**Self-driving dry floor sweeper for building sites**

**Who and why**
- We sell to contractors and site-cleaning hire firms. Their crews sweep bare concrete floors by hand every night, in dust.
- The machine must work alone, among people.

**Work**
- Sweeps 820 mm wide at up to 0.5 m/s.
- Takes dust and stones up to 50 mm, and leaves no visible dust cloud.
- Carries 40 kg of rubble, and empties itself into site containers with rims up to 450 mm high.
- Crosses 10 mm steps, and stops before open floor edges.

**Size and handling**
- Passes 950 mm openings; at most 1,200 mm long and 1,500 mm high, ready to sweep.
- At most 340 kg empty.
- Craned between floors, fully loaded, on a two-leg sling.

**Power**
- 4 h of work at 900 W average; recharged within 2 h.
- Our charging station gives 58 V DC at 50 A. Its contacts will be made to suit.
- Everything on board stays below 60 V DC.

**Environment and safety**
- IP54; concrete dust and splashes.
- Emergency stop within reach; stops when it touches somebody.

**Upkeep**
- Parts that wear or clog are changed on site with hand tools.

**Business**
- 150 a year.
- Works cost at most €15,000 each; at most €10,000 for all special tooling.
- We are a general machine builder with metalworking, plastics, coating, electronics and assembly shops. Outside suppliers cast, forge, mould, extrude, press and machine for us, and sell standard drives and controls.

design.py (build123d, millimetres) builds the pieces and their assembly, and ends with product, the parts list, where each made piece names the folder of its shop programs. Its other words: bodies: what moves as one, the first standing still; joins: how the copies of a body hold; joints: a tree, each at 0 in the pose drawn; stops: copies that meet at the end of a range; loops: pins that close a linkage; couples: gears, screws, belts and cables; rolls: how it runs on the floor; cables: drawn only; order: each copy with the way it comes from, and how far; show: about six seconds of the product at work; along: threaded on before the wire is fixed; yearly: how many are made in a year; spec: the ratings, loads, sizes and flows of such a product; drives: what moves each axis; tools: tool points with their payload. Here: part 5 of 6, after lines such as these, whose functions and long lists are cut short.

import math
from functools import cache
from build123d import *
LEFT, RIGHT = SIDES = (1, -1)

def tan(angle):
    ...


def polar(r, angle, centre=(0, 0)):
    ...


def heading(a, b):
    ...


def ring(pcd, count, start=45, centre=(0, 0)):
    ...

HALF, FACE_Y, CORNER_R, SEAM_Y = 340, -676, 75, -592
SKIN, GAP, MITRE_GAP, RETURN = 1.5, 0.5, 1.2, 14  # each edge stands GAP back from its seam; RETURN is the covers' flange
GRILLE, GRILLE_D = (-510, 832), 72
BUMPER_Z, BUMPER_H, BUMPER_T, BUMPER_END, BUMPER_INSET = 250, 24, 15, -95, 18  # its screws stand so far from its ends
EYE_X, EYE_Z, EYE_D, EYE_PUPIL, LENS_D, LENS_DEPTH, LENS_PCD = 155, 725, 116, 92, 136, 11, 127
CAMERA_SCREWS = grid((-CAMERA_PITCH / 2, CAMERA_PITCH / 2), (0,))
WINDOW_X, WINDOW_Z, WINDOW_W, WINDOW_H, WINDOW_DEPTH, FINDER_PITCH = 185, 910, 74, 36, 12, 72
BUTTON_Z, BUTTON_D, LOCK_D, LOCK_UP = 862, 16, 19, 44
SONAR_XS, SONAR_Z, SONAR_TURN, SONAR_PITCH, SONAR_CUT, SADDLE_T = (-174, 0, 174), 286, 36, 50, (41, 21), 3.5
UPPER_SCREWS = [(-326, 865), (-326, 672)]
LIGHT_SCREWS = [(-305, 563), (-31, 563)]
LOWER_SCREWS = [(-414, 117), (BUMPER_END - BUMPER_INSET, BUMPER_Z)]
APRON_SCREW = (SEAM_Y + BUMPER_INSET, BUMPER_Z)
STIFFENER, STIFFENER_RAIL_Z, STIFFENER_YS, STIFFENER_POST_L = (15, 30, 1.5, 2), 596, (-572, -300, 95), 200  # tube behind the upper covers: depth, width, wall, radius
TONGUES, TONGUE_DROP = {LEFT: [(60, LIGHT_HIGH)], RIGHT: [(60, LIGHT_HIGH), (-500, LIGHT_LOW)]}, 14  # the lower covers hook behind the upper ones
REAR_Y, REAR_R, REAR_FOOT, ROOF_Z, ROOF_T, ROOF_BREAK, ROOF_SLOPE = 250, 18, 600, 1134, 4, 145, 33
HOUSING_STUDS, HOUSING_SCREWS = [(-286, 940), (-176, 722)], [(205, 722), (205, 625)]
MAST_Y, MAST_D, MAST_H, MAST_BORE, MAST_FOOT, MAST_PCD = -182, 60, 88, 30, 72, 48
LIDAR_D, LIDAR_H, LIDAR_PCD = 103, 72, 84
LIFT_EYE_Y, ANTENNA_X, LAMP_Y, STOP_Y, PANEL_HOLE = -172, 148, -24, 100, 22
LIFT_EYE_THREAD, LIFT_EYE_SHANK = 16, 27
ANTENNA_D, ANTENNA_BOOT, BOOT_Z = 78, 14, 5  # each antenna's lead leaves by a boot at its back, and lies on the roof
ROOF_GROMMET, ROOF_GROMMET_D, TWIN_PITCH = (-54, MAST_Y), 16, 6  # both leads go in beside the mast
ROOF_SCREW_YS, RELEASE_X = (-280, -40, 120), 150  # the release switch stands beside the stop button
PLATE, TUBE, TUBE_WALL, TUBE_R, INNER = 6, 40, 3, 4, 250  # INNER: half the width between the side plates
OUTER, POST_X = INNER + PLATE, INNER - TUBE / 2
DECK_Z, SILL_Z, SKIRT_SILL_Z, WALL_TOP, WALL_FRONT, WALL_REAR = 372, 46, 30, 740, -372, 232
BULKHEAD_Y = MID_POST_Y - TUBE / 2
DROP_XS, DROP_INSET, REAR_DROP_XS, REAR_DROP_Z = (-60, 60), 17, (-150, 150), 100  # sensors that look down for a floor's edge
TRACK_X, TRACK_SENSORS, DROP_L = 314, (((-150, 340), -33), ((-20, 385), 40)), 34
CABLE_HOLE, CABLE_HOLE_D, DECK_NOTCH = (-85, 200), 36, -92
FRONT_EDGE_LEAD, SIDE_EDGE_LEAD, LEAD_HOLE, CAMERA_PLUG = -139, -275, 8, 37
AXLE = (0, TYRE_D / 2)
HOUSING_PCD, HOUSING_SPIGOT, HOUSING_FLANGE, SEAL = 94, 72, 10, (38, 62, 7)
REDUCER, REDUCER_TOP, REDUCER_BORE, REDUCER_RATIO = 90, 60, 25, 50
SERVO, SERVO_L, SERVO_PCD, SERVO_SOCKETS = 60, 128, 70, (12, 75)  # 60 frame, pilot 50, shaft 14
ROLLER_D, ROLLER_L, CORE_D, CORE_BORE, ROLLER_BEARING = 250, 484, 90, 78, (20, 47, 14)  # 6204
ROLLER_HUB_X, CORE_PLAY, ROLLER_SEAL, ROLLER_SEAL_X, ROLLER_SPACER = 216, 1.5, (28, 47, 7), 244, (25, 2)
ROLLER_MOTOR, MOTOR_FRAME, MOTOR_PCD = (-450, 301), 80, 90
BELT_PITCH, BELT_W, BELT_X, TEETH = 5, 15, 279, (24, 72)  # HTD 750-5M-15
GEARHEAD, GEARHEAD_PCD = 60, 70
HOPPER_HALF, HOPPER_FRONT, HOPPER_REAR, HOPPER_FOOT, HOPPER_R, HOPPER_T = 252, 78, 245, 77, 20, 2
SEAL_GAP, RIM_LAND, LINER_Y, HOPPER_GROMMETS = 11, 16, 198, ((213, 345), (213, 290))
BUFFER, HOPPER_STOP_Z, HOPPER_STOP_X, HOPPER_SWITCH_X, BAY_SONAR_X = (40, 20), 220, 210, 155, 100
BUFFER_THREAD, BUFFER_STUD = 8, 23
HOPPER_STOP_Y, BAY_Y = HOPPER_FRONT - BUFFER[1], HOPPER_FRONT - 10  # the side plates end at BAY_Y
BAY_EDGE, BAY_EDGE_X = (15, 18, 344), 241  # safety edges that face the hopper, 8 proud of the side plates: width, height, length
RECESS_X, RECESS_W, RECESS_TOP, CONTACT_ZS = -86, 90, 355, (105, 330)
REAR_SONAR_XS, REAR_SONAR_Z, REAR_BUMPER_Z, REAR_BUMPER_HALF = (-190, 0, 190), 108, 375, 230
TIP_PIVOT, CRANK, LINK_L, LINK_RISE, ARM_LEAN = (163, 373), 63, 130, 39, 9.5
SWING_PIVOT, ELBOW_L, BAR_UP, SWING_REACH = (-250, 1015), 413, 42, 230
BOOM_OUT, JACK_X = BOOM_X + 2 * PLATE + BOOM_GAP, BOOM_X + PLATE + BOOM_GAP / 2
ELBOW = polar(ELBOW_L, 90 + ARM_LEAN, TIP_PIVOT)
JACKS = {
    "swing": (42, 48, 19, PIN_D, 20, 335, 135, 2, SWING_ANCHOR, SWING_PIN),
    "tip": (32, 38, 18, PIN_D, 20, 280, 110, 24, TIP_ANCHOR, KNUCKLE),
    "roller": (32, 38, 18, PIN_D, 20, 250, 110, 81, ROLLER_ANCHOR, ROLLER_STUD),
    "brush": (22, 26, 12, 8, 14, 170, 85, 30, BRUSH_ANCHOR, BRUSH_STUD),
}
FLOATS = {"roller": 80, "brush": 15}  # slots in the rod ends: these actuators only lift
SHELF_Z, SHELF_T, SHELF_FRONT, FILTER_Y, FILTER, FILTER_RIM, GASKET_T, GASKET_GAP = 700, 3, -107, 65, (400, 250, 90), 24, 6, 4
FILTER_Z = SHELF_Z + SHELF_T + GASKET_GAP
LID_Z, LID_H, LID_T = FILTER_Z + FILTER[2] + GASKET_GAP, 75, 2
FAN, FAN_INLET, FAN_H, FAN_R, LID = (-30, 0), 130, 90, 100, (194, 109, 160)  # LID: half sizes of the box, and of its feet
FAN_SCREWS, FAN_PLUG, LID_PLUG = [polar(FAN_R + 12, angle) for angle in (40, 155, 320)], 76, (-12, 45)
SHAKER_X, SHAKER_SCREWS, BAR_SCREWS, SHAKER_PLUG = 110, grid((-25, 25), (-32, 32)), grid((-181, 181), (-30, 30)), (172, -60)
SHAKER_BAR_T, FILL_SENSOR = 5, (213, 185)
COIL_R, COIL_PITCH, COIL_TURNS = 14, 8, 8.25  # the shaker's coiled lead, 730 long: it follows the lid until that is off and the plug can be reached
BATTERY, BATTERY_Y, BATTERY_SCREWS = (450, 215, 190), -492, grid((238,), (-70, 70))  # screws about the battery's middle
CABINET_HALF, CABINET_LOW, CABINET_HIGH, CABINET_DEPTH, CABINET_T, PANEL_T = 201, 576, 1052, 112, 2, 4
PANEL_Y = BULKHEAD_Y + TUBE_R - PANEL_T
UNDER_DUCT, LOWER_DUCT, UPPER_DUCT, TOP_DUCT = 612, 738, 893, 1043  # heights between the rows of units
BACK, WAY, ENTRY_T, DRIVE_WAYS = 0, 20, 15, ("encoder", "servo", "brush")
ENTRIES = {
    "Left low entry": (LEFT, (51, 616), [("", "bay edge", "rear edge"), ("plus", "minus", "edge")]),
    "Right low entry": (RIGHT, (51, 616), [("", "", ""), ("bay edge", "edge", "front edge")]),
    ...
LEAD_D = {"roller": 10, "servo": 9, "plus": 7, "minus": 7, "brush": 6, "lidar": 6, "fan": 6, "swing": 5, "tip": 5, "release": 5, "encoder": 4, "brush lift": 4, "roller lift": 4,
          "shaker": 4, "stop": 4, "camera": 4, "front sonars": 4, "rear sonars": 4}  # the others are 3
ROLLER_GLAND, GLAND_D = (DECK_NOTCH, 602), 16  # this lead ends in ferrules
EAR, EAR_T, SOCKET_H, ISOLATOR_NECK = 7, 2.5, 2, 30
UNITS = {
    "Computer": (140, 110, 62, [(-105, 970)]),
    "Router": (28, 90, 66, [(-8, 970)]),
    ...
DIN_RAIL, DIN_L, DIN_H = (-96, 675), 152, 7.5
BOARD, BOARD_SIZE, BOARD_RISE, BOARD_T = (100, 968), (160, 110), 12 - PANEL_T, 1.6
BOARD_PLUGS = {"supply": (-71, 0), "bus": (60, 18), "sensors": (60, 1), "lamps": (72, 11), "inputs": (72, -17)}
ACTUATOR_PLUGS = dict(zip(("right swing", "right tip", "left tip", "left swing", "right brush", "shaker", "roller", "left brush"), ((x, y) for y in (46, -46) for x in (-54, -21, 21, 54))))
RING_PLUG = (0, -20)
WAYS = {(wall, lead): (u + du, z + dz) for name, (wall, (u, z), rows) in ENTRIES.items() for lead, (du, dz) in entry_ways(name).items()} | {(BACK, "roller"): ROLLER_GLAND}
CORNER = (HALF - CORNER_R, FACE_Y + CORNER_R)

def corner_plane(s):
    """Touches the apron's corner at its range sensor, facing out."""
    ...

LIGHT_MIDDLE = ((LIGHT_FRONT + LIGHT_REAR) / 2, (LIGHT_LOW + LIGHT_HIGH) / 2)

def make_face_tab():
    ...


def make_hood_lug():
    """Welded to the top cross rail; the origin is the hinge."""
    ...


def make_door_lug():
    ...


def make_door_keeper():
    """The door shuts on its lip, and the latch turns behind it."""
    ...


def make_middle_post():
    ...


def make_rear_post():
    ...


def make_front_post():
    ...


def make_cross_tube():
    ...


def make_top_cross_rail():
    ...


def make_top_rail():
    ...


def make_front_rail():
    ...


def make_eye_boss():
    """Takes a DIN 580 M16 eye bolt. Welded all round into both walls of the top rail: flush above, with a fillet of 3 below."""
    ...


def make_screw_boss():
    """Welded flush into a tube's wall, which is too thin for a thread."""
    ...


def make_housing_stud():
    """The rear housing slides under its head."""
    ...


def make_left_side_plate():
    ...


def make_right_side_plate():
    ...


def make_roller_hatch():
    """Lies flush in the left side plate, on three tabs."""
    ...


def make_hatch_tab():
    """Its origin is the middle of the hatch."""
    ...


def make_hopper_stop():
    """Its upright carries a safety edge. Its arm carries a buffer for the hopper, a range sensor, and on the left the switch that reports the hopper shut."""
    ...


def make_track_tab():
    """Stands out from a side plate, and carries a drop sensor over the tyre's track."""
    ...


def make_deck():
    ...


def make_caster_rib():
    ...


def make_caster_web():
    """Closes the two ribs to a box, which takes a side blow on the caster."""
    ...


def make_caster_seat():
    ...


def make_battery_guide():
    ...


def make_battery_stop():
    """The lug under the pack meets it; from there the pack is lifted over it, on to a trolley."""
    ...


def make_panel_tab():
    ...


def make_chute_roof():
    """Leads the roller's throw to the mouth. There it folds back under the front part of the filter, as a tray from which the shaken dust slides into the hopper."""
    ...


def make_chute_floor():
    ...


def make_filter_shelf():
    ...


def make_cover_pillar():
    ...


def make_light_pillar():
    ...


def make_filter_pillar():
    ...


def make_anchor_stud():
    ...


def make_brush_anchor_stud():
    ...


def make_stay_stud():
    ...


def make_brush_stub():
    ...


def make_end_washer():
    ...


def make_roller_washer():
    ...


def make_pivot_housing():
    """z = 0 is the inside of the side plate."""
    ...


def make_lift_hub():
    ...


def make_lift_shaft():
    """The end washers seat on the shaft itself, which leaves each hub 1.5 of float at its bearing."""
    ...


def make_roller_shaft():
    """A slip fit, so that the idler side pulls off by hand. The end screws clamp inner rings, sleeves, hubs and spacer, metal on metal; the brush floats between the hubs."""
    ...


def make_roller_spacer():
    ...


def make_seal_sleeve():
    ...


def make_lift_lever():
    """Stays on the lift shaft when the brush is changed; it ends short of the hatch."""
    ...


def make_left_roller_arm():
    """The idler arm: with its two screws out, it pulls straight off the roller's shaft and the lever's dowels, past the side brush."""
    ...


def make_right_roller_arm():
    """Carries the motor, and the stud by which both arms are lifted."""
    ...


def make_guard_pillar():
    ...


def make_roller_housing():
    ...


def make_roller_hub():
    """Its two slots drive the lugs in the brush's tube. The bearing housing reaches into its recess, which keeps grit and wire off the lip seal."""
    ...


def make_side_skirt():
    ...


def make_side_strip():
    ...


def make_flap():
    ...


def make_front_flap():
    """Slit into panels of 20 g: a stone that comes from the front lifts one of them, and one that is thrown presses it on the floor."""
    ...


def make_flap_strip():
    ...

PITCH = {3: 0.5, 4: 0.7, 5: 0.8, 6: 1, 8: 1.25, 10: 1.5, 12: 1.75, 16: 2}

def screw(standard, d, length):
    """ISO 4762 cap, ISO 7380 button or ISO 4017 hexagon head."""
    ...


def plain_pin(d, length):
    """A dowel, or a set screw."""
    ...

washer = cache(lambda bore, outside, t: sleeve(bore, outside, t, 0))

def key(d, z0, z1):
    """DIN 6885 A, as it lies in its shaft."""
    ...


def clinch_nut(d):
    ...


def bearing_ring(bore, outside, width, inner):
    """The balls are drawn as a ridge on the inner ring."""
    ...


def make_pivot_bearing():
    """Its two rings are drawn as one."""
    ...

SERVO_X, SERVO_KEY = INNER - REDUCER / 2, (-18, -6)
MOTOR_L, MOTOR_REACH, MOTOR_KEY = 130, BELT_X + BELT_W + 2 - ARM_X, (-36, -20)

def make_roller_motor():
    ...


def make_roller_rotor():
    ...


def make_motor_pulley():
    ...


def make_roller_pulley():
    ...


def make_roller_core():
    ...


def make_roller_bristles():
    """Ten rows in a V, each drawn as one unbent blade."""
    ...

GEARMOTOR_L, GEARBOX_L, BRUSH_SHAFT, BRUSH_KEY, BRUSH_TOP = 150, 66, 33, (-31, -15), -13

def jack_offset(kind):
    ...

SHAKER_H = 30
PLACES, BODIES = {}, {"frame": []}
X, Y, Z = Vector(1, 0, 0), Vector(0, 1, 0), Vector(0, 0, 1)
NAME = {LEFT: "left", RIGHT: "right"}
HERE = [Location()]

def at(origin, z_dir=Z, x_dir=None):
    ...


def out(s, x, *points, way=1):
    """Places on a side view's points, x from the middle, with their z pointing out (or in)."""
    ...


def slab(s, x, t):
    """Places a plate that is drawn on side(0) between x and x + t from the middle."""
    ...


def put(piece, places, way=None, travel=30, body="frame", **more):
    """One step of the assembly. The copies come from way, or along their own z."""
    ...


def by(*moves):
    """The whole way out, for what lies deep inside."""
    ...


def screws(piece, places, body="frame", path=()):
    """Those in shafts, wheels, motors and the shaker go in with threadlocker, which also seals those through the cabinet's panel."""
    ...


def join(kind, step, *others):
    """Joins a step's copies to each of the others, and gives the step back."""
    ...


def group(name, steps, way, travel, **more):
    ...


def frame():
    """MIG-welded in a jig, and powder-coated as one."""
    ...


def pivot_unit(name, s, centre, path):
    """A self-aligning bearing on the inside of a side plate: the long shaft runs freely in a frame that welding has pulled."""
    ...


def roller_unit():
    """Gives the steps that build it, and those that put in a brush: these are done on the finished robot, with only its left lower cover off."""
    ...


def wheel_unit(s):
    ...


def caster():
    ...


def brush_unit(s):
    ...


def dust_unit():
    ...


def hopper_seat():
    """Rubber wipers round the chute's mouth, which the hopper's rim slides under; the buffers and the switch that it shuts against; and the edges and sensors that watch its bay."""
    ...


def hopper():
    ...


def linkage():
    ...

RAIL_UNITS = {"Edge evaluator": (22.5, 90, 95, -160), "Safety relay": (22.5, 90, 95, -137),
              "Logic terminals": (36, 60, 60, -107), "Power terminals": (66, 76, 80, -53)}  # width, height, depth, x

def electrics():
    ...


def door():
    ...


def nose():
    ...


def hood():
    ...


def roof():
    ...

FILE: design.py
def covers(s):
    """The lower cover comes off by itself, with its bumper: three screws, a drop that frees its tongues, and out."""
    label, inside, (depth, width, *_) = NAME[s].capitalize(), HALF - SKIN, STIFFENER
    upper, lower, x = put(f"{label} upper cover", HERE), put(f"{label} lower cover", HERE), s * (inside - depth / 2)
    carrier = join("weld", put("Light carrier", slab(s, inside - SKIN, SKIN), -X * s), upper)
    rail = join("weld", put("Cover rail", [at((x, STIFFENER_YS[0] - width / 2, STIFFENER_RAIL_Z), Y)], -X * s), upper)
    top = [upper, carrier, rail, join("weld", put("Cover post", [Pos(x, y, STIFFENER_RAIL_Z + width / 2) for y in STIFFENER_YS], -X * s), upper, rail),
           join("glue", put("Side lens", slab(s, inside, 2), X * s), carrier), join("glue", put("Light strip", out(s, inside - SKIN, LIGHT_MIDDLE, way=-1)), carrier)]
    if s == RIGHT:
        top.append(join("glue", put("Speaker", out(s, inside, GRILLE, way=-1)), upper))
    low = [lower, join("weld", put("Cover tongue", [Location((s * inside, *place), (0, 0, 90 - 90 * s)) for place in TONGUES[s]], -X * s), lower),
           put("Grommet 8", out(s, inside, (SIDE_EDGE_LEAD, BUMPER_Z)), travel=5),
           join("glue", put("Side edge", [Location((s * HALF, (BUMPER_END + SEAM_Y) / 2, BUMPER_Z), (0, 0, 90 - 90 * s))], X * s, 10), lower)]
    return [*group(f"{NAME[s]} upper cover", top, X * s, 60), put("Black washer M6", out(s, HALF, *UPPER_SCREWS), travel=5),
            screws("Black screw M6x12", out(s, HALF + 1.6, *UPPER_SCREWS) + out(s, HALF, *LIGHT_SCREWS)),
            *group(f"{NAME[s]} lower cover", low, X * s, 40, **by(-Z * TONGUE_DROP, X * s * 40)), put("Black screw M6x10", out(s, HALF, *LOWER_SCREWS, APRON_SCREW), travel=BUMPER_T + 12)]


ORDER = frame()
ROLLER_STEPS, BRUSH_CHANGE = roller_unit()
ORDER += ROLLER_STEPS + wheel_unit(LEFT) + wheel_unit(RIGHT) + caster() + brush_unit(LEFT) + brush_unit(RIGHT)
ORDER += [step for s in SIDES for step in pivot_unit("swing", s, SWING_PIVOT, (-X * s * 100, Z * 200))]
ORDER += hopper_seat() + hopper() + linkage() + electrics() + door() + nose() + hood() + roof() + BRUSH_CHANGE + covers(LEFT) + covers(RIGHT)
ORDER += dust_unit() + [put("Rear housing", HERE, Y, 570), *(screws("Black screw M5x8", out(s, OUTER + SKIN, *HOUSING_SCREWS)) for s in SIDES)]
ORDER.append(join("glue", put("Front edge", [Pos(0, 0, BUMPER_Z)], -Y, 100), "Apron-1"))


# The entry frames relieve them of strain; the ties that hold them to the frame every 150 are left out
_ = None  # in a route: as at the corner before
ROOF_DUCT, BEHIND = 1075, PANEL_Y + 50  # under the roof, and behind the cabinet
WALL_LANE, ARM_LANE, COVER_LANE = OUTER + 12, OUTER + 9.5, HALF - 24  # distances from the middle in the side bays
RED, BLUE = "#b0241c rubber", "#24508c rubber"
CABLES = []


def cable(d, *route, finish="black rubber"):
    """A route lists corners, which are bent to 3.3 d. A body's name in it starts a free loop over a joint, to points on that body."""
    stretches, point = [("frame", [])], (0, 0, 0)
    for item in route:
        if isinstance(item, str):
            stretches.append((item, []))
        else:
            point = [old if new is None else new for old, new in zip(point, item)]
            stretches[-1][1].append(Vector(point))
    through = []
    for body, corners in stretches[not stretches[0][1]:]:
        ways = [(b - a).normalized() for a, b in zip(corners, corners[1:])]
        marks = [(corners[0], ways[0])]
        for corner, before, after in zip(corners[1:], ways, ways[1:]):
            run = 3.3 * d * tan(before.get_angle(after) / 2)
            marks += [(corner - before * run, before), (corner + after * run, after)]
        through += [[body, [round(v, 1) for v in p], [round(v, 3) for v in way]] for p, way in marks + [(corners[-1], ways[-1])]]
    CABLES.append({"d": d, "finish": finish, "through": through})


def coiled(d, start, end):
    """A coiled lead that hangs from start, winds along y, and leaves its last turn for end, along -x."""
    (x, y, z), top = start, end[2] + COIL_R
    marks = [(start, -Z)]
    for angle in range(0, round(360 * COIL_TURNS) + 1, 45):
        (u, v), (du, dv) = polar(COIL_R, -angle, (x - COIL_R, top)), polar(1, -angle - 90)
        marks.append(((u, y + COIL_PITCH * angle / 360, v), Vector(du, COIL_PITCH / (2 * math.pi * COIL_R), dv).normalized()))
    marks.append(((end[0], marks[-1][0][1], end[2]), -X))
    CABLES.append({"d": d, "finish": "black rubber", "through": [["frame", [round(v, 1) for v in p], [round(v, 3) for v in way]] for p, way in marks]})


def socket(unit, end, depth, shift=0, k=0):
    """A point on the top (end = 1) or the bottom (-1) of a unit, so far from the panel; k picks the copy."""
    h, (x, z) = (UNITS[unit][1] + 2 * SOCKET_H, UNITS[unit][3][k]) if unit in UNITS else (RAIL_UNITS[unit][1], (RAIL_UNITS[unit][3], DIN_RAIL[1]))
    return x + shift, PANEL_Y - depth, z + end * h / 2


def link(d, a, duct, b, **more):
    cable(d, a, (_, _, duct), (b[0], _, _), b, **more)


def pair(a, duct, b, d=5):
    """Plus and minus, one behind the other: of 4 mm2 each, or of 1.5 mm2 where they are 3 across."""
    for dy, finish in ((0, RED), (-6, "black rubber")):
        start, end = (Vector(p) + Y * dy for p in (a, b))
        link(d, tuple(start), duct, tuple(end), finish=finish) if duct else cable(d, start, end, finish=finish)


def leave(wall, name, x=None, lead_in=None):
    """Through its way in the cabinet's wall, to a corner so far from the middle, or behind the panel; lead_in is where the cable comes into line with it."""
    u, z = WAYS[wall, name]
    if wall == BACK:
        return (u, _, z), (u, BEHIND, z)
    return [(wall * run, PANEL_Y - u, z) for run in (lead_in, x) if run]


def lead(name, *route, **more):
    cable(LEAD_D.get(name, 3), *route, **more)


def from_below(unit, wall, name, x, shift=0, k=0):
    """From the bottom of a unit, straight out through a side wall."""
    depth, z = WAYS[wall, name]
    start = socket(unit, -1, depth, shift, k)
    return start, (_, _, z), *leave(wall, name, x)


def plug(name, depth, rise=0):
    """Out of one of the controller board's plugs, to so far from the panel."""
    u, v = (BOARD_PLUGS | ACTUATOR_PLUGS)[name]
    return (BOARD[0] + u, PANEL_Y - BOARD_RISE - BOARD_T - 8, BOARD[1] + v + rise), (_, PANEL_Y - depth, _)


def gland(piece, k, point, way, run=12):
    """The last stretch of a lead, into a copy at one of its own points; way is outward."""
    return [(PLACES[piece][k] * Pos(Vector(point) + Vector(way) * t)).position for t in (run, 0)]


def jack_gland(kind, s, back=True):
    return (f"{NAME[s]} {kind} actuator", *gland(f"{kind.capitalize()} actuator", 0 if s == LEFT else -1, (0, jack_offset(kind), 22 if back else 60 + JACKS[kind][6]), (0, 0, -1 if back else 1)))


def battery(shift):
    return BATTERY[0] / 2 + 10, BATTERY_Y + shift, DECK_Z + 165


def power_leads():
    x, y, z = battery(30)
    lead("plus", *from_below("Isolator", LEFT, "plus", 300), (_, y, z), (x, _, _), finish=RED)
    x, y, z = battery(15)
    lead("minus", *from_below("Power terminals", LEFT, "minus", 290, -7), (_, y, z), (x, _, _))
    link(7, socket("Isolator", 1, 18), LOWER_DUCT, socket("Fuse holder", 1, 18), finish=RED)
    link(7, socket("Fuse holder", -1, 20), UNDER_DUCT, socket("Contactor", -1, 20), finish=RED)
    link(7, socket("Contactor", 1, 42), LOWER_DUCT - 6, socket("Contactor", 1, 42, k=1), finish=RED)
    link(7, socket("Contactor", -1, 30, k=1), UNDER_DUCT, socket("Power terminals", -1, 30, 4), finish=RED)
    link(5, socket("Contactor", -1, 10, 8), UNDER_DUCT, socket("Logic converter", -1, 10, 6), finish=RED)
    link(5, socket("Power terminals", 1, 18, 4), LOWER_DUCT, socket("Logic converter", -1, 18, -12))
    pair(socket("Power terminals", 1, 36, 8), None, socket("Actuator converter", -1, 36, -17))
    pair(socket("Power terminals", 1, 36, -27), None, socket("Power drive", -1, 36))
    pair(socket("Power terminals", 1, 24, -6), LOWER_DUCT, socket("Power drive", -1, 24, -10, 1))
    for k, s in enumerate(SIDES):
        pair(socket("Power terminals", 1, 59, 9 * s), LOWER_DUCT + 3, socket("Brush drive", -1, 59, -6 * s, k), 3)
        pair(socket("Power terminals", 1, 59, 22 * s), LOWER_DUCT - 7, socket("Servo drive", -1, 59, -6 * s, k))
        link(3, socket("Logic terminals", 1, 47, 5 * s), LOWER_DUCT - 16, socket("Servo drive", -1, 47, -12 * s, k))  # frees the brake, from the release switch; and sets the limit, from the hopper switch
    cable(3, *plug("inputs", 53, -8), (_, _, UPPER_DUCT - 12), (socket("Logic terminals", 1, 0, 3.5)[0], _, _), (_, _, LOWER_DUCT), socket("Logic terminals", 1, 49, 12))
    link(5, socket("Logic converter", -1, 10, -4), LOWER_DUCT, socket("Logic terminals", 1, 10, -12))
    link(3, socket("Logic converter", -1, 14, 2), LOWER_DUCT + 8, socket("Logic terminals", 1, 14, -5))
    cable(4, socket("Logic terminals", 1, 18, 3.5), socket("Computer", -1, 18, 1.5))
    link(3, socket("Logic terminals", 1, 27, 3.5), UPPER_DUCT + 8, socket("Router", -1, 27))
    link(3, socket("Logic terminals", -1, 20), UNDER_DUCT, socket("Safety relay", -1, 20))
    link(3, socket("Logic terminals", -1, 12), UNDER_DUCT, socket("Edge evaluator", -1, 12))
    link(3, socket("Edge evaluator", 1, 84), LOWER_DUCT, socket("Safety relay", 1, 84))
    link(3, socket("Safety relay", -1, 40), UNDER_DUCT, socket("Contactor", -1, 40, k=1))
    link(3, socket("Contactor", 1, 55, k=1), LOWER_DUCT - 12, socket("Contactor", 1, 55))
    x, y, z = plug("supply", 0, -5)[0]
    cable(6, socket("Actuator converter", 1, 40), (_, _, UPPER_DUCT), (x, _, _), (_, _, z), (_, y, _), finish=RED)
    x, y, z = plug("supply", 0, 10)[0]
    cable(4, socket("Logic terminals", 1, 34, 3.5), (_, _, UPPER_DUCT), (x - 10, _, _), (_, _, z - 30), (x, _, z), (_, y, _))
    cable(3, *plug("inputs", 48, -4), (_, _, UPPER_DUCT + 8), (socket("Safety relay", 1, 0, -9)[0], _, _), socket("Safety relay", 1, 48, -9))


def bus_leads():
    drives = [("Servo drive", 1), ("Brush drive", 1), ("Power drive", 0), ("Power drive", 1), ("Brush drive", 0), ("Servo drive", 0)]
    cable(3, socket("Computer", -1, 12, -60), socket("Servo drive", 1, 12, 8, 1), finish=BLUE)
    for (a, i), (b, j) in zip(drives, drives[1:]):
        link(3, socket(a, 1, 66, 8, i), UPPER_DUCT - 8, socket(b, 1, 66, -8, j), finish=BLUE)
    end = socket("Brush drive", 1, 71, 10)
    cable(3, *plug("bus", 71), (end[0], _, _), end, finish=BLUE)
    x, y, z = battery(0)
    lead("battery bus", *from_below("Servo drive", LEFT, "battery bus", 255, 10), (_, y, 600), (_, _, z), (x, _, _), finish=BLUE)
    cable(3, socket("Servo drive", -1, 10, -13, 1), socket("Inertial unit", 1, 10), finish=BLUE)
    link(4, socket("Computer", 1, 30, 55), TOP_DUCT, socket("Router", 1, 30), finish=BLUE)


def from_board(name, wall, way, x, rise=0):
    """From a plug of the controller board, out through a side wall."""
    depth, z = WAYS[wall, way]
    start, corner = plug(name, depth, rise)
    return start, *[(_, PANEL_Y - 28, _)] * (z != start[2]), (_, corner[1], z), *leave(wall, way, x)

def motor_leads():
    hole_y, hole_z = CABLE_HOLE
    for k, s in enumerate(SIDES):
        for name, shift, y, height, dy, dz, x, z in (("servo", -6, -374, 414, 4, -4, 0, SERVO_SOCKETS[0]), ("encoder", 4, -362, 403, -7, -5, -7, SERVO_SOCKETS[1])):
            end = (s * (SERVO_X + x), -SERVO / 2 - 12, AXLE[1] + REDUCER_TOP + z)
            lead(name, *from_below("Servo drive", s, name, WALL_LANE, shift * s, k), (_, y, 640), (_, _, height), (_, hole_y + dy, _),
                 (_, _, hole_z + dz), (end[0], _, _), *([(_, _, end[2])] if z > 30 else []), end)
        lead("brush", *from_below("Brush drive", s, "brush", WALL_LANE + 10, 0, k), (_, -370, 640), (_, _, DECK_Z - 22), (_, -490, _),
             f"{NAME[s]} brush arm", gland("Brush gearmotor", k, (0, 6, GEARMOTOR_L + 34), Z)[1], *gland("Brush gearmotor", k, (0, 16, GEARMOTOR_L + 8), Z))
        lead("swing", *from_board(f"{NAME[s]} swing", s, "swing", JACK_X), (_, _, 800), (_, -200, _), *jack_gland("swing", s, False))
        lead("brush lift", *from_board(f"{NAME[s]} brush", s, "brush lift", COVER_LANE), (_, _, 630), (_, -270, _), (_, _, 410), *jack_gland("brush", s))
        lead("tip", *from_board(f"{NAME[s]} tip", s, "tip", ARM_LANE), *over_pivot(s, 4), on_arm(s, 70, -80), on_arm(s, 150, -36), on_arm(s, 285, -36),
             (s * JACK_X, -14, 808), *jack_gland("tip", s))
    lead("roller lift", *from_board("roller", RIGHT, "roller lift", JACK_X + 10), (_, _, 715), (-JACK_X, -300, _), (_, -280, 670), *jack_gland("roller", RIGHT))
    bight = gland("Roller motor", 0, (-MOTOR_FRAME / 2 - 12, 0, MOTOR_L - 20), -X, 85)
    lead("roller", socket("Power drive", -1, 75, DECK_NOTCH - UNITS["Power drive"][3][0][0]), (_, _, ROLLER_GLAND[1]), (_, BEHIND + 14, _), (_, _, 540), (_, BULKHEAD_Y - 8, 470),
         (_, _, DECK_Z - 34), (_, -420, _), "roller arms", bight[0] + Vector(28, 0, 23), *bight)
    lead("fan", socket("Power drive", 1, 28, 0, 1), *leave(BACK, "fan"), (_, _, LID_Z + LID_H + FAN_H + 18), (_, FILTER_Y, _), (FAN[0] + FAN_PLUG, _, _))
    x, y, z = SHAKER_PLUG[0], FILTER_Y + SHAKER_PLUG[1], LID_Z + LID_H
    lead("shaker", *plug("shaker", 34), *leave(BACK, "shaker"), (_, _, z + 90), (_, y - 120, _), (x, y, _), (_, _, z + LID_PLUG[1]))
    coiled(4, (x, y, z + LID_PLUG[0]), (SHAKER_X + 22, _, FILTER_Z + FILTER[2] + SHAKER_BAR_T + SHAKER_H))


def on_arm(s, run, aside):
    """Beside the swing arm's upper leg, so far from its pivot."""
    way = heading(SWING_PIVOT, ELBOW)
    return s * ARM_LANE, *polar(aside, way + 90, polar(run, way, SWING_PIVOT))


def over_pivot(s, lane):
    """A loop that rises to the swing shaft from below: it is at its longest with the hopper shut."""
    run, aside = 9 * lane - 18, -44 - 9 * lane
    return (_, _, 790 - 9 * lane), (_, 9 * lane - 270, _), (_, _, 825), (_, 9 * lane - 282, 841), "swing arms", on_arm(s, run, aside - 32), on_arm(s, run, aside)


def hopper_leads():
    def to_hopper(lane, grommet, dz):
        """Along the left arm, then in a bow behind the tip axis that is long enough for the hopper's lean back."""
        (y, z), aside, down = HOPPER_GROMMETS[grommet], 12 - 9 * lane, heading(ELBOW, TIP_PIVOT)
        tie = polar(aside, down + 90, polar(ELBOW_L - 130 + 12 * lane, down, ELBOW))
        return (*over_pivot(LEFT, lane), on_arm(LEFT, 50, -44 - 9 * lane), on_arm(LEFT, 130, aside), on_arm(LEFT, math.dist(SWING_PIVOT, ELBOW) + aside * tan(23), aside),
                (_, *tie), (_, *polar(15 + 6 * lane, down + 95, tie)), "hopper", (ARM_LANE, *polar(25, 65, (y, z + dz))), (_, y - 3, z + dz - 2))

    lead("rear edge", socket("Edge evaluator", -1, WAYS[LEFT, "rear edge"][0], 7), (_, _, UNDER_DUCT + 2), (140, _, _), *leave(LEFT, "rear edge", ARM_LANE, 175),
         *to_hopper(0, 0, 3), (150, _, _), (100, HOPPER_REAR - 9, REAR_BUMPER_Z), (-100, _, _), (-150, *HOPPER_GROMMETS[0]),
         (-HOPPER_HALF - 8, _, _), (_, HOPPER_REAR + 17, REAR_BUMPER_Z), (-REAR_BUMPER_HALF, _, _))
    lead("rear sonars", *from_board("sensors", LEFT, "rear sonars", ARM_LANE, 3), *to_hopper(1, 0, -3), (REAR_SONAR_XS[-1] + 10, _, _), (_, HOPPER_REAR - 9, 318), (_, _, REAR_SONAR_Z + 10))
    for lane, dz in ((2, 3.6), (3, -3.6)):  # the charging cores
        cable(7, battery(14 * lane - 62), (ARM_LANE, _, _), *to_hopper(lane, 1, dz), (RECESS_X + RECESS_W / 2 - 2, _, _))
    y, z = HOPPER_REAR - 9, REAR_SONAR_Z + 10
    for a, b in zip(REAR_SONAR_XS, REAR_SONAR_XS[1:]):
        cable(3, "hopper", (a + 10, y, z), (_, _, z + 20), (b - 10, _, _), (_, _, z))
    for x, sonar_x in zip(REAR_DROP_XS, REAR_SONAR_XS[::2]):
        cable(3, "hopper", (x, LINER_Y + HOPPER_T + DROP_INSET, REAR_DROP_Z + DROP_L), (_, _, z + 40), (sonar_x, y, _), (_, _, z))
    lead("hopper switch", *from_board("inputs", LEFT, "hopper switch", WALL_LANE + 16, 8), (_, _, 800), (_, -358, 740), (_, _, 394), (WALL_LANE - 6, -300, _),
         (_, CABLE_HOLE[0] - 7, _), (_, _, CABLE_HOLE[1] + 3), (HOPPER_SWITCH_X, _, _), (_, -40, HOPPER_STOP_Z), (_, HOPPER_FRONT - 42, _))


def bay_leads():
    """The edges in the hopper's bay; and the chain of the frame's sensors, which runs back along the left side, across the bay, and forward along the right."""
    (hole_y, hole_z), back = CABLE_HOLE, HOPPER_STOP_Y - 18

    def from_sensor(k, shift):
        return gland("Drop sensor", k, (shift, 0, DROP_L), Z, 24)[::-1]

    depth = WAYS[LEFT, "bay edge"][0]
    starts = [(socket("Edge evaluator", -1, depth + 9, 7), (_, _, UNDER_DUCT + 2), (140, _, _), *leave(LEFT, "bay edge", WALL_LANE + 16, 175)),
              from_below("Edge evaluator", RIGHT, "bay edge", WALL_LANE + 16)]
    for k, s in enumerate(SIDES):
        lead("bay edge", *starts[k], (_, -364, 570), (_, _, 424), (s * WALL_LANE, -300, _), (_, hole_y + 11, _), (_, _, hole_z + 3),
             (s * BAY_EDGE_X, _, _), (_, -40, HOPPER_STOP_Z), (_, HOPPER_STOP_Y, _))
        cable(3, *from_sensor(2 * k, 2.5), *from_sensor(2 * k + 1, 2.5)[::-1])
        cable(3, *from_sensor(2 * k + 1, -2.5), (s * (OUTER + 5), -62, 400), (_, hole_y, 350), (_, _, hole_z + 9), (s * (BAY_SONAR_X + 10), _, _), (_, -40, HOPPER_STOP_Z), (_, back, _))
    cable(3, (BAY_SONAR_X - 10, back, HOPPER_STOP_Z), (_, back - 20, _), (10 - BAY_SONAR_X, _, _), (_, back, _))
    lead("frame sensors", *from_board("sensors", LEFT, "frame sensors", WALL_LANE + 22, 8), (_, _, 800), (_, -358, 740), (_, _, 432), (WALL_LANE, -300, _), (_, -150, _),
         *gland("Drop sensor", 0, (-2.5, 0, DROP_L), Z, 76))


def sensor_leads():
    roof, aisle = ROOF_Z + ROOF_T, CABINET_HALF + 39
    lead("lidar", socket("Computer", -1, 28, 40), *leave(BACK, "lidar"), (_, _, ROOF_DUCT), (_, MAST_Y, _), (0, _, _), (_, _, roof + MAST_H))
    for s in SIDES:
        x, boot = ROOF_GROMMET[0] + s * TWIN_PITCH / 2, MAST_Y + ANTENNA_D / 2 + ANTENNA_BOOT
        cable(3, socket("Router", -1, 16 + 4 * s, 4 * s), (_, _, UPPER_DUCT), *leave(BACK, f"{NAME[s]} antenna"), (_, _, ROOF_DUCT + 14 - 5 * s), (_, MAST_Y - 40, _), (x, MAST_Y, _),
              (_, _, roof + 26), (_, MAST_Y + 25, _), (_, boot - 5, roof + 2), (_, boot + 25, _), (s * ANTENNA_X, _, _), (_, boot + 5, roof + BOOT_Z), (_, boot, _))
    lead("lamp", *plug("lamps", 36, 11), (_, _, UPPER_DUCT), *leave(BACK, "lamp"), (_, _, ROOF_DUCT), (_, LAMP_Y, _), (0, _, _), (_, _, roof - 16))
    lead("stop", socket("Safety relay", 1, 22, -9), (_, _, UPPER_DUCT), *leave(BACK, "stop"), (_, _, ROOF_DUCT), (_, STOP_Y, _), (0, _, _), (_, _, roof - 44))
    lead("release", socket("Logic terminals", 1, 41, 3.5), (_, _, UPPER_DUCT - 18), *leave(BACK, "release"), (_, _, ROOF_DUCT - 8), (_, STOP_Y - 30, _), (RELEASE_X, STOP_Y, _), (_, _, roof - 44))
    lead("fill", *plug("inputs", 30, 4), *leave(BACK, "fill"), (_, _, ROOF_DUCT - 17), (_, FILL_SENSOR[1], _), (FILL_SENSOR[0], _, _), (_, _, SHELF_Z + SHELF_T + 46))
    lead("speaker", socket("Computer", -1, 52, -55), (_, _, UPPER_DUCT), (-188, PANEL_Y - WAYS[RIGHT, "speaker"][0], _), *leave(RIGHT, "speaker", 280, 188), (_, GRILLE[0], _), (_, _, GRILLE[1]), (SKIN + 34 - HALF, _, _))
    for k, s in enumerate(SIDES):
        lead("strip", *from_board("lamps", s, "strip", COVER_LANE - 6, (-5, 0)[k]), (_, _, LOWER_DUCT), (_, SIDE_EDGE_LEAD - 10, _), (_, _, LIGHT_MIDDLE[1]), (s * (HALF - 2 * SKIN - 7), _, _))
        lead("edge", *from_below("Edge evaluator", s, "edge", COVER_LANE + 4, 3 * s), (_, SIDE_EDGE_LEAD, _), (_, _, BUMPER_Z), (s * (HALF + 4), _, _))
    inside = FACE_Y + SKIN
    lead("front edge", *from_below("Edge evaluator", RIGHT, "front edge", aisle, -7), (_, -570, _), (FRONT_EDGE_LEAD, inside + 17, _), (_, _, BUMPER_Z), (_, FACE_Y - 4, _))
    behind = gland("Camera", 0, (CAMERA_PLUG, 0, 0), -Z, 34)
    lead("camera", socket("Computer", -1, 56, -10), (_, _, UPPER_DUCT - 4), (-150, PANEL_Y - WAYS[RIGHT, "camera"][0], _), *leave(RIGHT, "camera", aisle, 185), (_, -560, _), (-EYE_X, -600, _), (CAMERA_PLUG, _, 810), *behind)
    finder = inside + WINDOW_DEPTH + 18
    lead("finders", socket("Computer", -1, 56, -35), (_, _, UPPER_DUCT + 5), (-165, PANEL_Y - WAYS[RIGHT, "finders"][0] - 6, _), *leave(RIGHT, "finders", aisle + 16, 188), (_, -590, _), (-WINDOW_X - 10, -616, WINDOW_Z), (_, finder, _))
    cable(3, (10 - WINDOW_X, finder, WINDOW_Z), (_, finder + 24, _), (WINDOW_X, _, _), (_, finder, _))
    lead("button", *from_board("inputs", LEFT, "button", aisle), (_, -550, _), (140, -600, BUTTON_Z), (0, _, _), (_, FACE_Y + 26, _))
    back, z = inside + LENS_DEPTH + BOARD_T + 4, EYE_Z + RING_PLUG[1]
    lead("rings", *from_board("lamps", LEFT, "rings", aisle, 8), (_, -570, _), (EYE_X + 2, -612, 900), (_, _, z), (_, back, _))
    cable(3, (EYE_X - 2, back, z), (_, back + 34, _), (-EYE_X, _, _), (_, back, _))
    y, z = FACE_Y + 10, SONAR_Z + 10
    lead("front sonars", *from_board("sensors", LEFT, "front sonars", aisle, -2), (_, -560, _), (190, -612, 880), (_, _, 620), (0, y, _), (_, _, z))
    row = [(x, y, z) for x in SONAR_XS]
    row = [(corner_plane(RIGHT).location * Pos(0, 10, -8)).position, *row, (corner_plane(LEFT).location * Pos(0, 10, -8)).position]
    for a, b in zip(row, row[1:]):
        a, b = (Vector(p) + X * shift * (abs(Vector(p).X) < CORNER[0]) for p, shift in ((a, 12), (b, -12)))
        cable(3, a, a + Z * 20, b + Z * 20, b)
    for k, x, sonar_x in zip((-2, -1), DROP_XS, SONAR_XS[::2]):  # the apron's drop sensors are the last two
        cable(3, *gland("Drop sensor", k, (0, 0, DROP_L), Z)[::-1], (x, inside + DROP_INSET, z + 34), (sonar_x, y, _), (_, _, z))


for leads in (power_leads, bus_leads, motor_leads, hopper_leads, bay_leads, sensor_leads):
    leads()

# ================================================================ materials, finishes and bought parts
PINK, BLACK, GREY, FRAME_GREY, PALE, SILVER = "#e0559c paint", "#0c0c0e paint", "#73787a paint", "#3d4042 paint", "#d2d2cc paint", "#a9adab paint"
S235, S355, DC01, C45, ZINC = "mild steel S235", "structural steel S355", "steel DC01", "steel C45", "zinc steel"
MADE = [
    (DC01, BLACK, "Face panel, Brow, Door corner, Face bracket, Hood ledge"),
    (DC01, PINK, "Apron, Apron bracket, Hood, Crown, Crown bracket, Left upper cover, Right upper cover, Left lower cover, Right lower cover, Cover tongue, Door, Light carrier"),
    (S235, PINK, "Apron tab, Apron rib, Stay lug, Cover rail, Cover post, Hood rail"),
    (S355, PINK, "Hood hinge arm, Door hinge arm"),
    (DC01, GREY, "Rear housing, Hopper shell, Hopper front, Hopper liner, Hopper rim, Filter lid"),
    (S355, GREY, "Hopper pad, Trunnion, Link stud"),
    (S235, GREY, "Sensor tab"),
    (S235, SILVER, "Roof, Left brush arm, Right brush arm, Brush arm stud"),
    (S235, FRAME_GREY, "Cross tube, Chute roof, Chute floor, Filter shelf, Deck, Caster rib, Caster web, Caster seat, Filter pillar, Battery guide, Middle post, Rear post, "
                       "Top rail, Front post, Front rail, Top cross rail, Eye boss, Screw boss, Housing stud, Brush anchor stud, Brush stub, Cover pillar, Light pillar, Panel tab, "
                       "Stay stud, Door lug, Door keeper, Hood lug, Left roller arm, Right roller arm, Roller arm stud, Guard pillar, Guard face, Guard band, Arm web, "
                       "Battery stop, Face tab, Hopper stop, Hatch tab, Track tab, Lift lever, Arm tongue, Guard back"),
    (S355, FRAME_GREY, "Left side plate, Right side plate, Roller hatch, Anchor stud, Arm plate"),
    (S235, PALE, "Wheel rim, Wheel disc, Electrical panel, Left cabinet wall, Right cabinet wall, Cabinet pillar, Cabinet lid"),
    (S235, ZINC, "End washer, Roller washer, Brush washer, Side strip, Flap strip, Support bar, Link, Skid bracket, Shaker bar"),
    (S235, "blackened steel", "Inner spacer, Roller spacer"),
    (C45, "blackened steel", "Stub axle, Wheel housing, Bush housing, Pivot housing, Lift hub, Swing hub, Roller housing, Seal sleeve, Lift shaft, Swing shaft, Roller shaft"),
    (C45, ZINC, "Arm pin, Bar pin, Hood pin, Door pin"),
    ("aluminium 6061-T6", "aluminium", "Roller hub"),
    ("aluminium 6061-T6", GREY, "Mast"),
    ("acetal (POM)", "white plastic", "Knuckle spacer"),
    ("acrylic", "#fff8e4 plastic", "Ring lens, Side lens"),
    ("acrylic", "#0c0c0e plastic", "Pupil"),
    ("ASA", "#26262a plastic", "Camera pocket, Window funnel, Sonar saddle"),
    ("rubber NR", "#8f3b36 rubber", "Side skirt, Flap, Front flap"),
    ("foam", "black rubber", "Filter gasket, Hood seal, Cabinet gasket"),
    ("FR4", "green plastic", "Controller board, Ring board"),
]
PIECES = {name: {"folder": name.lower().replace(" ", "_"), "material": material, "finish": finish} for material, finish, names in MADE for name in names.split(", ")}


def thread(d, start, end, male=False, pitch=None):
    return {"male": male, "d": d, "pitch": pitch or PITCH[d], "from": list(start), "to": list(end)}


def tapped(d, places, z0, z1):
    return [thread(d, (*p, z0), (*p, z1)) for p in places]


def stem(d, z0, z1, pitch=1):
    return [thread(d, (0, 0, z0), (0, 0, z1), True, pitch)]


def buy(name, *parts):
    """One bought thing; each of its parts is (piece, material, finish, grams), and may list its threads."""
    for piece, material, finish, grams, *threads in parts:
        PIECES[piece] = {"bought": name, "material": material, "finish": finish, "grams": grams} | ({"threads": threads[0]} if threads else {})


STANDARDS = {"Cap screw": "ISO4762", "Button screw": "ISO7380", "Black screw": "ISO7380", "Hex bolt": "ISO4017", "Set screw": "ISO4026",
             "Tapping screw": "TAPPING", "Dowel": "ISO2338", "Clip": "DIN6799", "Clinch nut": "CLINCH", "Gland": "GLAND"}
for piece in PLACES:
    kind, _, size = piece.rpartition(" ")
    if kind in STANDARDS:
        PIECES[piece] = {"bought": f"{STANDARDS[kind]} {size}"} | ({"finish": "blackened steel"} if kind == "Black screw" else {})
    elif kind == "Key":
        PIECES[piece] = {"bought": f"parallel key DIN 6885 A {size}", "material": "steel", "finish": "steel"}
    elif kind == "Panel nut":
        d = int(size[1:])
        buy(f"panel nut {size}x1", (piece, "brass", "chrome", round(0.38 * d), [thread(d, (0, 0, 0), (0, 0, 4), pitch=1)]))
    elif kind == "Gland nut":
        buy(f"lock nut {size}x1.5 for a cable gland", (piece, "PA6", "#9a9c9e plastic", 1, [thread(int(size[1:]), (0, 0, 0), (0, 0, 4), pitch=1.5)]))
    elif kind == "Grommet":
        buy(f"rubber grommet for a {size} mm hole", (piece, "rubber", "black rubber", 3))
PIECES["Standoff M3"] = {"bought": "STANDOFF M3x12"}
DARK, METAL = "#1d1e21 plastic", "#8e9294 paint"
buy("ball bearing 6206-2RS C3", ("Bearing 6206 outer", "steel", "steel", 140), ("Bearing 6206 inner", "steel", "steel", 60))
buy("ball bearing 6204-2RS", ("Bearing 6204 outer", "steel", "steel", 74), ("Bearing 6204 inner", "steel", "steel", 32))
buy("circlip DIN 471 30x1.5", ("Circlip", "spring steel", "blackened steel", 3))
PIECES["Circlip"]["flexible"] = True
buy("spherical plain bearing GE 30 UK, PTFE lined", ("Pivot bearing", "steel", "steel", 150))
buy("shaft lip seal 38x62x7", ("Lip seal", "rubber NBR", "black rubber", 22))
buy("shaft lip seal 28x47x7", ("Roller seal", "rubber NBR", "black rubber", 13))
for label, grams in (("Cross", 110), ("Side", 50)):
    buy(f"wiper strip 13 high with a thin lip, 60 Shore A, on a steel back, cut and mitred, {label.lower()} length", (f"{label} wiper", "rubber NBR", "black rubber", grams))
buy("rubber buffer 40x20, 55 Shore A, with stud M8x23", ("Hopper buffer", "rubber", "black rubber", 55, stem(BUFFER_THREAD, 0, -BUFFER_STUD, PITCH[BUFFER_THREAD])))
for name, (wall, middle, rows) in ENTRIES.items():
    buy(f"split cable entry frame IP54, {len(rows[0])} x {len(rows)} ways, with inserts for the {name.lower()}", (name, "PA6", DARK, 12 * len(rows[0]) * len(rows)))
buy("flanged dry bush 30x34x26, PTFE on bronze", ("Flanged bush", "bronze", "bronze", 42))
buy("dry bush 12x14x6, PTFE on bronze", ("Bush 12", "bronze", "bronze", 2))
buy("dry bush 16x18x6, PTFE on bronze", ("Bush 16", "bronze", "bronze", 3))
buy("bonded sealing washer M6, NBR on steel", ("Sealing washer", "rubber NBR", "black rubber", 1))
buy("washer ISO 7093 M8", ("Wide washer M8", "steel", ZINC, 6))
buy("washer ISO 7093 M6", ("Wide washer M6", "steel", ZINC, 3))
buy("washer ISO 7093 M6, black", ("Black washer M6", "steel", "blackened steel", 3))
buy("push-in rubber buffer 11 for a 6 mm hole", ("Hood buffer", "rubber", "black rubber", 1))
buy("eye bolt DIN 580 M16", ("Eye bolt", "steel", ZINC, 280, stem(LIFT_EYE_THREAD, 0, -LIFT_EYE_SHANK, PITCH[LIFT_EYE_THREAD])))
buy("star knob 40 with stud M8x16", ("Star knob", "PA6", DARK, 28, stem(8, 0, -16, 1.25)))
buy("press-on solid tyre 262x70-198, steel band", ("Tyre", "steel", "#8a8a88 rubber", 2300))
buy("hypoid gearbox 50:1, hollow shaft 25, for a 60 frame servo",
    ("Reducer", "aluminium", METAL, 2100, tapped(8, ring(HOUSING_PCD, 4), INNER, INNER - 16) + [thread(5, (u, REDUCER_TOP, SERVO_X + v), (u, REDUCER_TOP - 11, SERVO_X + v)) for u, v in ring(SERVO_PCD, 4)]),
    ("Reducer output", "steel", "steel", 1000), ("Reducer input", "steel", "steel", 70))
buy("servo motor 48 V 400 W 3000 rpm with encoder and 24 V brake", ("Servo", "aluminium", BLACK, 1350), ("Servo rotor", "steel", "steel", 500))
buy("swivel castor 160x50, polyurethane, 250 kg", ("Caster plate", "steel", ZINC, 1000), ("Caster fork", "steel", ZINC, 1400), ("Caster wheel", "polyurethane", "#b4b0a4 plastic", 1700))
buy("brushless motor 48 V 500 W 1500 rpm with Hall sensors", ("Roller motor", "aluminium", BLACK, 2500, tapped(6, ring(MOTOR_PCD, 4), 0, 8)), ("Roller motor rotor", "steel", "steel", 1000))
buy("timing pulley HTD 24-5M-15 with two flanges", ("Motor pulley", "steel", "steel", 130, [thread(5, (0, -16, BELT_X - 6.5), (0, -9.5, BELT_X - 6.5))]))
buy("timing pulley HTD 72-5M-15", ("Roller pulley", "aluminium", "aluminium", 470))
buy("timing belt HTD 750-5M-15", ("Belt", "rubber", "black rubber", 45))
buy("roller brush 250x484, ten V rows", ("Roller core", "PP", DARK, 900), ("Roller bristles", "PP bristles", "#c9c27a plastic", 2100))
buy("brushless motor 48 V 90 W with Hall sensors and 30:1 planetary gearbox", ("Brush gearmotor", "aluminium", METAL, 1500, tapped(5, ring(GEARHEAD_PCD, 4), 0, 12)),
    ("Brush gearmotor shaft", "steel", "steel", 550, tapped(6, [(0, 0)], -BRUSH_SHAFT, 14 - BRUSH_SHAFT)))
buy("side brush 320 with a keyed steel insert", ("Brush hub", "PP", "#d6d4cc plastic", 170), ("Brush bristles", "PA6 bristles", "#24262b plastic", 480))
for label, rating, grams in (("Swing", "3000 N 180", 2600), ("Tip", "2000 N 90", 1400), ("Roller", "750 N 140", 1200), ("Brush", "300 N 40", 480)):
    extra = "Hall sensor and slotted rod end" if label.lower() in FLOATS else "potentiometer" + (", push only (its rod lifts off the nut)" if label == "Swing" else " and forked rod end")
    buy(f"linear actuator 24 V {rating} mm, about 8 mm/s, IP65, self-locking, with end switches, {extra}", (f"{label} actuator", "aluminium", "#4a4d50 paint", grams), (f"{label} actuator rod", "stainless steel", "steel", grams // 5))
buy("friction gas spring 200 N, 90 mm", ("Gas spring", "steel", BLACK, 130), ("Gas spring rod", "steel", "chrome", 70))
buy("radial fan with brushless motor 48 V 250 W, 500 m3/h", ("Fan", "steel", ZINC, 2700), ("Fan impeller", "aluminium", "aluminium", 900))
buy("pleated polyester panel filter 400x250x90 with threaded inserts", ("Filter frame", "ABS", DARK, 1300, tapped(4, BAR_SCREWS, FILTER[2], FILTER[2] - 10)), ("Filter pleats", "polyester", "#7fa6d6 plastic", 900))
buy("vibration motor 24 V 30 W", ("Shaker", "aluminium", METAL, 650), ("Shaker rotor", "steel", "steel", 150))
buy("stud track roller 24x8", ("Roller stud", "steel", ZINC, 8, stem(6, 0, -PLATE)), ("Corner roller", "steel", "blackened steel", 22))
buy("3D lidar, 16 lines, 12 V 8 W", ("Lidar", "aluminium", "#c4c6c6 paint", 760, tapped(4, ring(LIDAR_PCD, 4, 0), 0, 9)), ("Lidar window", "PC", "#14406e plastic", 70))
buy("puck antenna, Wi-Fi and LTE, with a lead at its side", ("Antenna", "ASA", DARK, 110, stem(PANEL_HOLE, 0, -14)))
buy("slit rubber grommet for a 16 mm hole and two 3 mm leads", ("Roof grommet", "rubber", "black rubber", 4))
buy("dome status lamp 24 V 2 W", ("Lamp base", "PC", DARK, 45, stem(PANEL_HOLE, 0, -16)), ("Lamp dome", "PC", "#62e070 plastic", 25))
buy("emergency stop switch 22 mm, two NC contacts", ("Stop switch", "PA6", "#e0c020 plastic", 45, stem(PANEL_HOLE, 0, -16)), ("Stop button", "PA6", "#c0281e plastic", 15))
buy("selector switch 22 mm, three positions, spring return to the middle", ("Release switch", "PA6", DARK, 45, stem(PANEL_HOLE, 0, -16)), ("Release knob", "PA6", DARK, 8))
buy("inductive proximity switch M12, 4 mm, 24 V", ("Hopper switch", "brass", "chrome", 25, stem(12, BUFFER[1] - 2, BUFFER[1] - 42)))
buy("optical distance sensor M12, 5 V, RS-485, 20 to 800 mm", ("Drop sensor", "brass", "chrome", 25, stem(12, 0, DROP_L)))
buy("feed-through socket M12 for a 16 mm hole, with its two plugs", ("Lid plug", "brass", "chrome", 45, stem(16, 0, LID_PLUG[0])))
buy("push button switch 16 mm, 24 V", ("Start button", "stainless steel", "chrome", 20, stem(BUTTON_D, 0, -26)))
buy("depth camera, USB 5 V 3 W", ("Camera", "aluminium", "aluminium", 75, tapped(3, CAMERA_SCREWS, 0, 5)))
buy("laser range sensor, USB 5 V 1 W", ("Range finder", "ABS", DARK, 15))
buy("ultrasonic range sensor 5 V, RS-485", ("Sonar", "ABS", "#2c2c30 plastic", 22))
buy("optical level sensor M12, 24 V", ("Fill sensor", "brass", "chrome", 30, stem(12, 0, -8)))
buy("LED light bar 24 V 4 W, self-adhesive", ("Light strip", "PC", "white plastic", 45))
buy("loudspeaker 77 mm, 8 ohm 10 W", ("Speaker", "steel", DARK, 160))
for label, fixing, grams in (("Side", "self-adhesive", 170), ("Front", "self-adhesive", 290), ("Rear", "screwed on", 220)):
    buy(f"safety edge switch with 8k2 end resistor, {fixing}, {label.lower()} length", (f"{label} edge", "rubber EPDM", "#7d766e rubber", grams))
buy("safety edge switch 15x18, four-wire through type, self-adhesive, 344 long", ("Bay edge", "rubber EPDM", "black rubber", 70))
buy("charging contact block 60 V 50 A", ("Contact block", "PA6", "#303236 plastic", 620), ("Contact strip", "copper", "steel", 100))
buy("cam lock 19 mm with key", ("Hood lock", "zinc", "chrome", 28, stem(LOCK_D, 0, -16)), ("Hood key", "brass", "chrome", 25, tapped(4, [(0, 0)], -19.3, -11.3)))
buy("cam lock 19 mm with flat handle", ("Door latch", "zinc", BLACK, 80, stem(LOCK_D, 0, -16)), ("Door handle", "zinc", "#3a3a3e paint", 65, tapped(4, [(0, 0)], -19.3, -11.3)))
buy("cranked lock cam 32", ("Hood cam", "steel", ZINC, 14))
buy("cranked lock cam 50", ("Door cam", "steel", ZINC, 20))
buy("LiFePO4 battery 51.2 V 80 Ah with BMS, protection, thermistor and a fused charge port, IP65, on PE skids", ("Battery", "steel", "#26303f paint", 40000))
buy("DIN rail 35x7.5", ("DIN rail", "steel", ZINC, 45))
for piece, name, finish, grams in (
        ("Computer", "fanless industrial computer 24 V 45 W", BLACK, 1300), ("Router", "wireless router 12 V 6 W", BLACK, 230),
        ("Servo drive", "servo drive 48 V 15 A, 40 A peak, with brake output and an input for a second torque and speed limit", "#2a4f86 paint", 620), ("Brush drive", "brushless motor drive 48 V 5 A", "#2a4f86 paint", 300),
        ("Power drive", "brushless motor drive 48 V 15 A, 30 A peak", "#2a4f86 paint", 450), ("Actuator converter", "DC-DC converter 48 V to 24 V 20 A with input fuse", "aluminium", 650),
        ("Logic converter", "DC-DC converter 48 V to 24 V 5 A and 12 V 3 A with input fuse", "aluminium", 380), ("Isolator", "battery isolator switch 60 V 100 A, with a long neck", "#b02a20 plastic", 190),
        ("Fuse holder", "fuse 80 A 80 V in its holder", DARK, 80), ("Contactor", "DC contactor 100 A with precharge, 24 V coil", DARK, 380),
        ("Inertial unit", "inertial sensor 12 V, CAN", "#b02a20 paint", 45), ("Safety relay", "safety relay 24 V, two channels", "#e0c020 plastic", 190),
        ("Edge evaluator", "safety edge evaluator relay 24 V, for four 8k2 edges", "#e0c020 plastic", 180),
        ("Logic terminals", "fused terminal block 24 V and 12 V, with two diodes for the brakes", "#9a9c9e plastic", 120), ("Power terminals", "distribution terminal block 125 A with six 80 V fuses: 3 x 20 A, 10 A, 2 x 5 A", "#9a9c9e plastic", 340)):
    buy(name, (piece, "aluminium" if "plastic" not in finish else "PA6", finish, grams))

if __name__ == "__main__":
    assembly = Compound(children=[
        PLACES["Left side plate"][0] * make_left_side_plate(),  # Left side plate-1
        PLACES["Cross tube"][0] * make_cross_tube(),  # Cross tube-1
        PLACES["Chute roof"][0] * make_chute_roof(),  # Chute roof-1
        PLACES["Chute floor"][0] * make_chute_floor(),  # Chute floor-1
        *[place * clinch_nut(5) for place in PLACES["Clinch nut M5"]],  # Clinch nut M5
        *[place * clinch_nut(4) for place in PLACES["Clinch nut M4"]],  # Clinch nut M4
        PLACES["Right side plate"][0] * make_right_side_plate(),  # Right side plate-1
        PLACES["Filter shelf"][0] * make_filter_shelf(),  # Filter shelf-1
        PLACES["Deck"][0] * make_deck(),  # Deck-1
        *[place * make_caster_rib() for place in PLACES["Caster rib"]],  # Caster rib
        PLACES["Caster web"][0] * make_caster_web(),  # Caster web-1
        PLACES["Caster seat"][0] * make_caster_seat(),  # Caster seat-1
        *[place * make_filter_pillar() for place in PLACES["Filter pillar"]],  # Filter pillar
        *[place * make_battery_guide() for place in PLACES["Battery guide"]],  # Battery guide
        PLACES["Battery stop"][0] * make_battery_stop(),  # Battery stop-1
        *[place * make_middle_post() for place in PLACES["Middle post"]],  # Middle post
        *[place * make_rear_post() for place in PLACES["Rear post"]],  # Rear post
        *[place * make_top_rail() for place in PLACES["Top rail"]],  # Top rail
        *[place * make_front_post() for place in PLACES["Front post"]],  # Front post

        *[place * make_front_rail() for place in PLACES["Front rail"]],  # Front rail
        *[place * make_anchor_stud() for place in PLACES["Anchor stud"]],  # Anchor stud
        *[place * make_brush_anchor_stud() for place in PLACES["Brush anchor stud"]],  # Brush anchor stud
        *[place * make_brush_stub() for place in PLACES["Brush stub"]],  # Brush stub
        *[place * make_cover_pillar() for place in PLACES["Cover pillar"]],  # Cover pillar
        *[place * make_light_pillar() for place in PLACES["Light pillar"]],  # Light pillar
        *[place * make_housing_stud() for place in PLACES["Housing stud"]],  # Housing stud
        *[place * make_screw_boss() for place in PLACES["Screw boss"]],  # Screw boss
        *[place * make_face_tab() for place in PLACES["Face tab"]],  # Face tab
        *[place * make_hopper_stop() for place in PLACES["Hopper stop"]],  # Hopper stop
        *[place * make_track_tab() for place in PLACES["Track tab"]],  # Track tab
        *[place * make_eye_boss() for place in PLACES["Eye boss"]],  # Eye boss
        *[place * make_panel_tab() for place in PLACES["Panel tab"]],  # Panel tab
        *[place * make_stay_stud() for place in PLACES["Stay stud"]],  # Stay stud
        *[place * make_door_lug() for place in PLACES["Door lug"]],  # Door lug
        PLACES["Door keeper"][0] * make_door_keeper(),  # Door keeper-1
        PLACES["Top cross rail"][0] * make_top_cross_rail(),  # Top cross rail-1
        *[place * make_hood_lug() for place in PLACES["Hood lug"]],  # Hood lug
        *[place * make_pivot_housing() for place in PLACES["Pivot housing"]],  # Pivot housing
        *[place * make_pivot_bearing() for place in PLACES["Pivot bearing"]],  # Pivot bearing
        *[place * screw("ISO4762", 6, 12) for place in PLACES["Cap screw M6x12"]],  # Cap screw M6x12
        PLACES["Front flap"][0] * make_front_flap(),  # Front flap-1
        *[place * make_flap_strip() for place in PLACES["Flap strip"]],  # Flap strip
        *[place * screw("ISO7380", 5, 10) for place in PLACES["Button screw M5x10"]],  # Button screw M5x10
        PLACES["Flap"][0] * make_flap(),  # Flap-1
        *[place * screw("ISO7380", 5, 12) for place in PLACES["Button screw M5x12"]],  # Button screw M5x12
        *[place * make_side_skirt() for place in PLACES["Side skirt"]],  # Side skirt
        *[place * make_side_strip() for place in PLACES["Side strip"]],  # Side strip
        PLACES["Roller motor"][0] * make_roller_motor(),  # Roller motor-1
        PLACES["Roller motor rotor"][0] * make_roller_rotor(),  # Roller motor rotor-1
        PLACES["Motor pulley"][0] * make_motor_pulley(),  # Motor pulley-1
        PLACES["Roller pulley"][0] * make_roller_pulley(),  # Roller pulley-1
        PLACES["Lift shaft"][0] * make_lift_shaft(),  # Lift shaft-1
        *[place * screw("ISO7380", 6, 14) for place in PLACES["Button screw M6x14"]],  # Button screw M6x14
        PLACES["Key 6x16"][0] * key(19, 0, 16),  # Key 6x16-1
        PLACES["Set screw M5x6"][0] * plain_pin(5, -6),  # Set screw M5x6-1
        PLACES["Right roller arm"][0] * make_right_roller_arm(),  # Right roller arm-1
        *[place * make_roller_housing() for place in PLACES["Roller housing"]],  # Roller housing
        *[place * bearing_ring(*ROLLER_BEARING, False) for place in PLACES["Bearing 6204 outer"]],  # Bearing 6204 outer
        *[place * bearing_ring(*ROLLER_BEARING, True) for place in PLACES["Bearing 6204 inner"]],  # Bearing 6204 inner
        *[place * make_guard_pillar() for place in PLACES["Guard pillar"]],  # Guard pillar
        *[place * washer(*ROLLER_SEAL) for place in PLACES["Roller seal"]],  # Roller seal
        *[place * make_lift_hub() for place in PLACES["Lift hub"]],  # Lift hub
        *[place * screw("ISO4762", 6, 14) for place in PLACES["Cap screw M6x14"]],  # Cap screw M6x14
        *[place * key(30, 0, 18) for place in PLACES["Key 8x18"]],  # Key 8x18
        *[place * make_end_washer() for place in PLACES["End washer"]],  # End washer
        *[place * screw("ISO7380", 10, 20) for place in PLACES["Button screw M10x20"]],  # Button screw M10x20
        PLACES["Roller shaft"][0] * make_roller_shaft(),  # Roller shaft-1
        *[place * key(20, 0, 20) for place in PLACES["Key 6x20"]],  # Key 6x20
        *[place * make_roller_hub() for place in PLACES["Roller hub"]],  # Roller hub
        *[place * make_seal_sleeve() for place in PLACES["Seal sleeve"]],  # Seal sleeve
        PLACES["Roller spacer"][0] * make_roller_spacer(),  # Roller spacer-1
        *[place * make_roller_washer() for place in PLACES["Roller washer"]],  # Roller washer
        *[place * screw("ISO7380", 8, 20) for place in PLACES["Button screw M8x20"]],  # Button screw M8x20
        PLACES["Roller core"][0] * make_roller_core(),  # Roller core-1
        PLACES["Roller bristles"][0] * make_roller_bristles(),  # Roller bristles-1
        PLACES["Roller hatch"][0] * make_roller_hatch(),  # Roller hatch-1
        *[place * make_hatch_tab() for place in PLACES["Hatch tab"]],  # Hatch tab
        *[place * screw("ISO7380", 6, 10) for place in PLACES["Button screw M6x10"]],  # Button screw M6x10
        PLACES["Left roller arm"][0] * make_left_roller_arm(),  # Left roller arm-1
        PLACES["Lift lever"][0] * make_lift_lever(),  # Lift lever-1
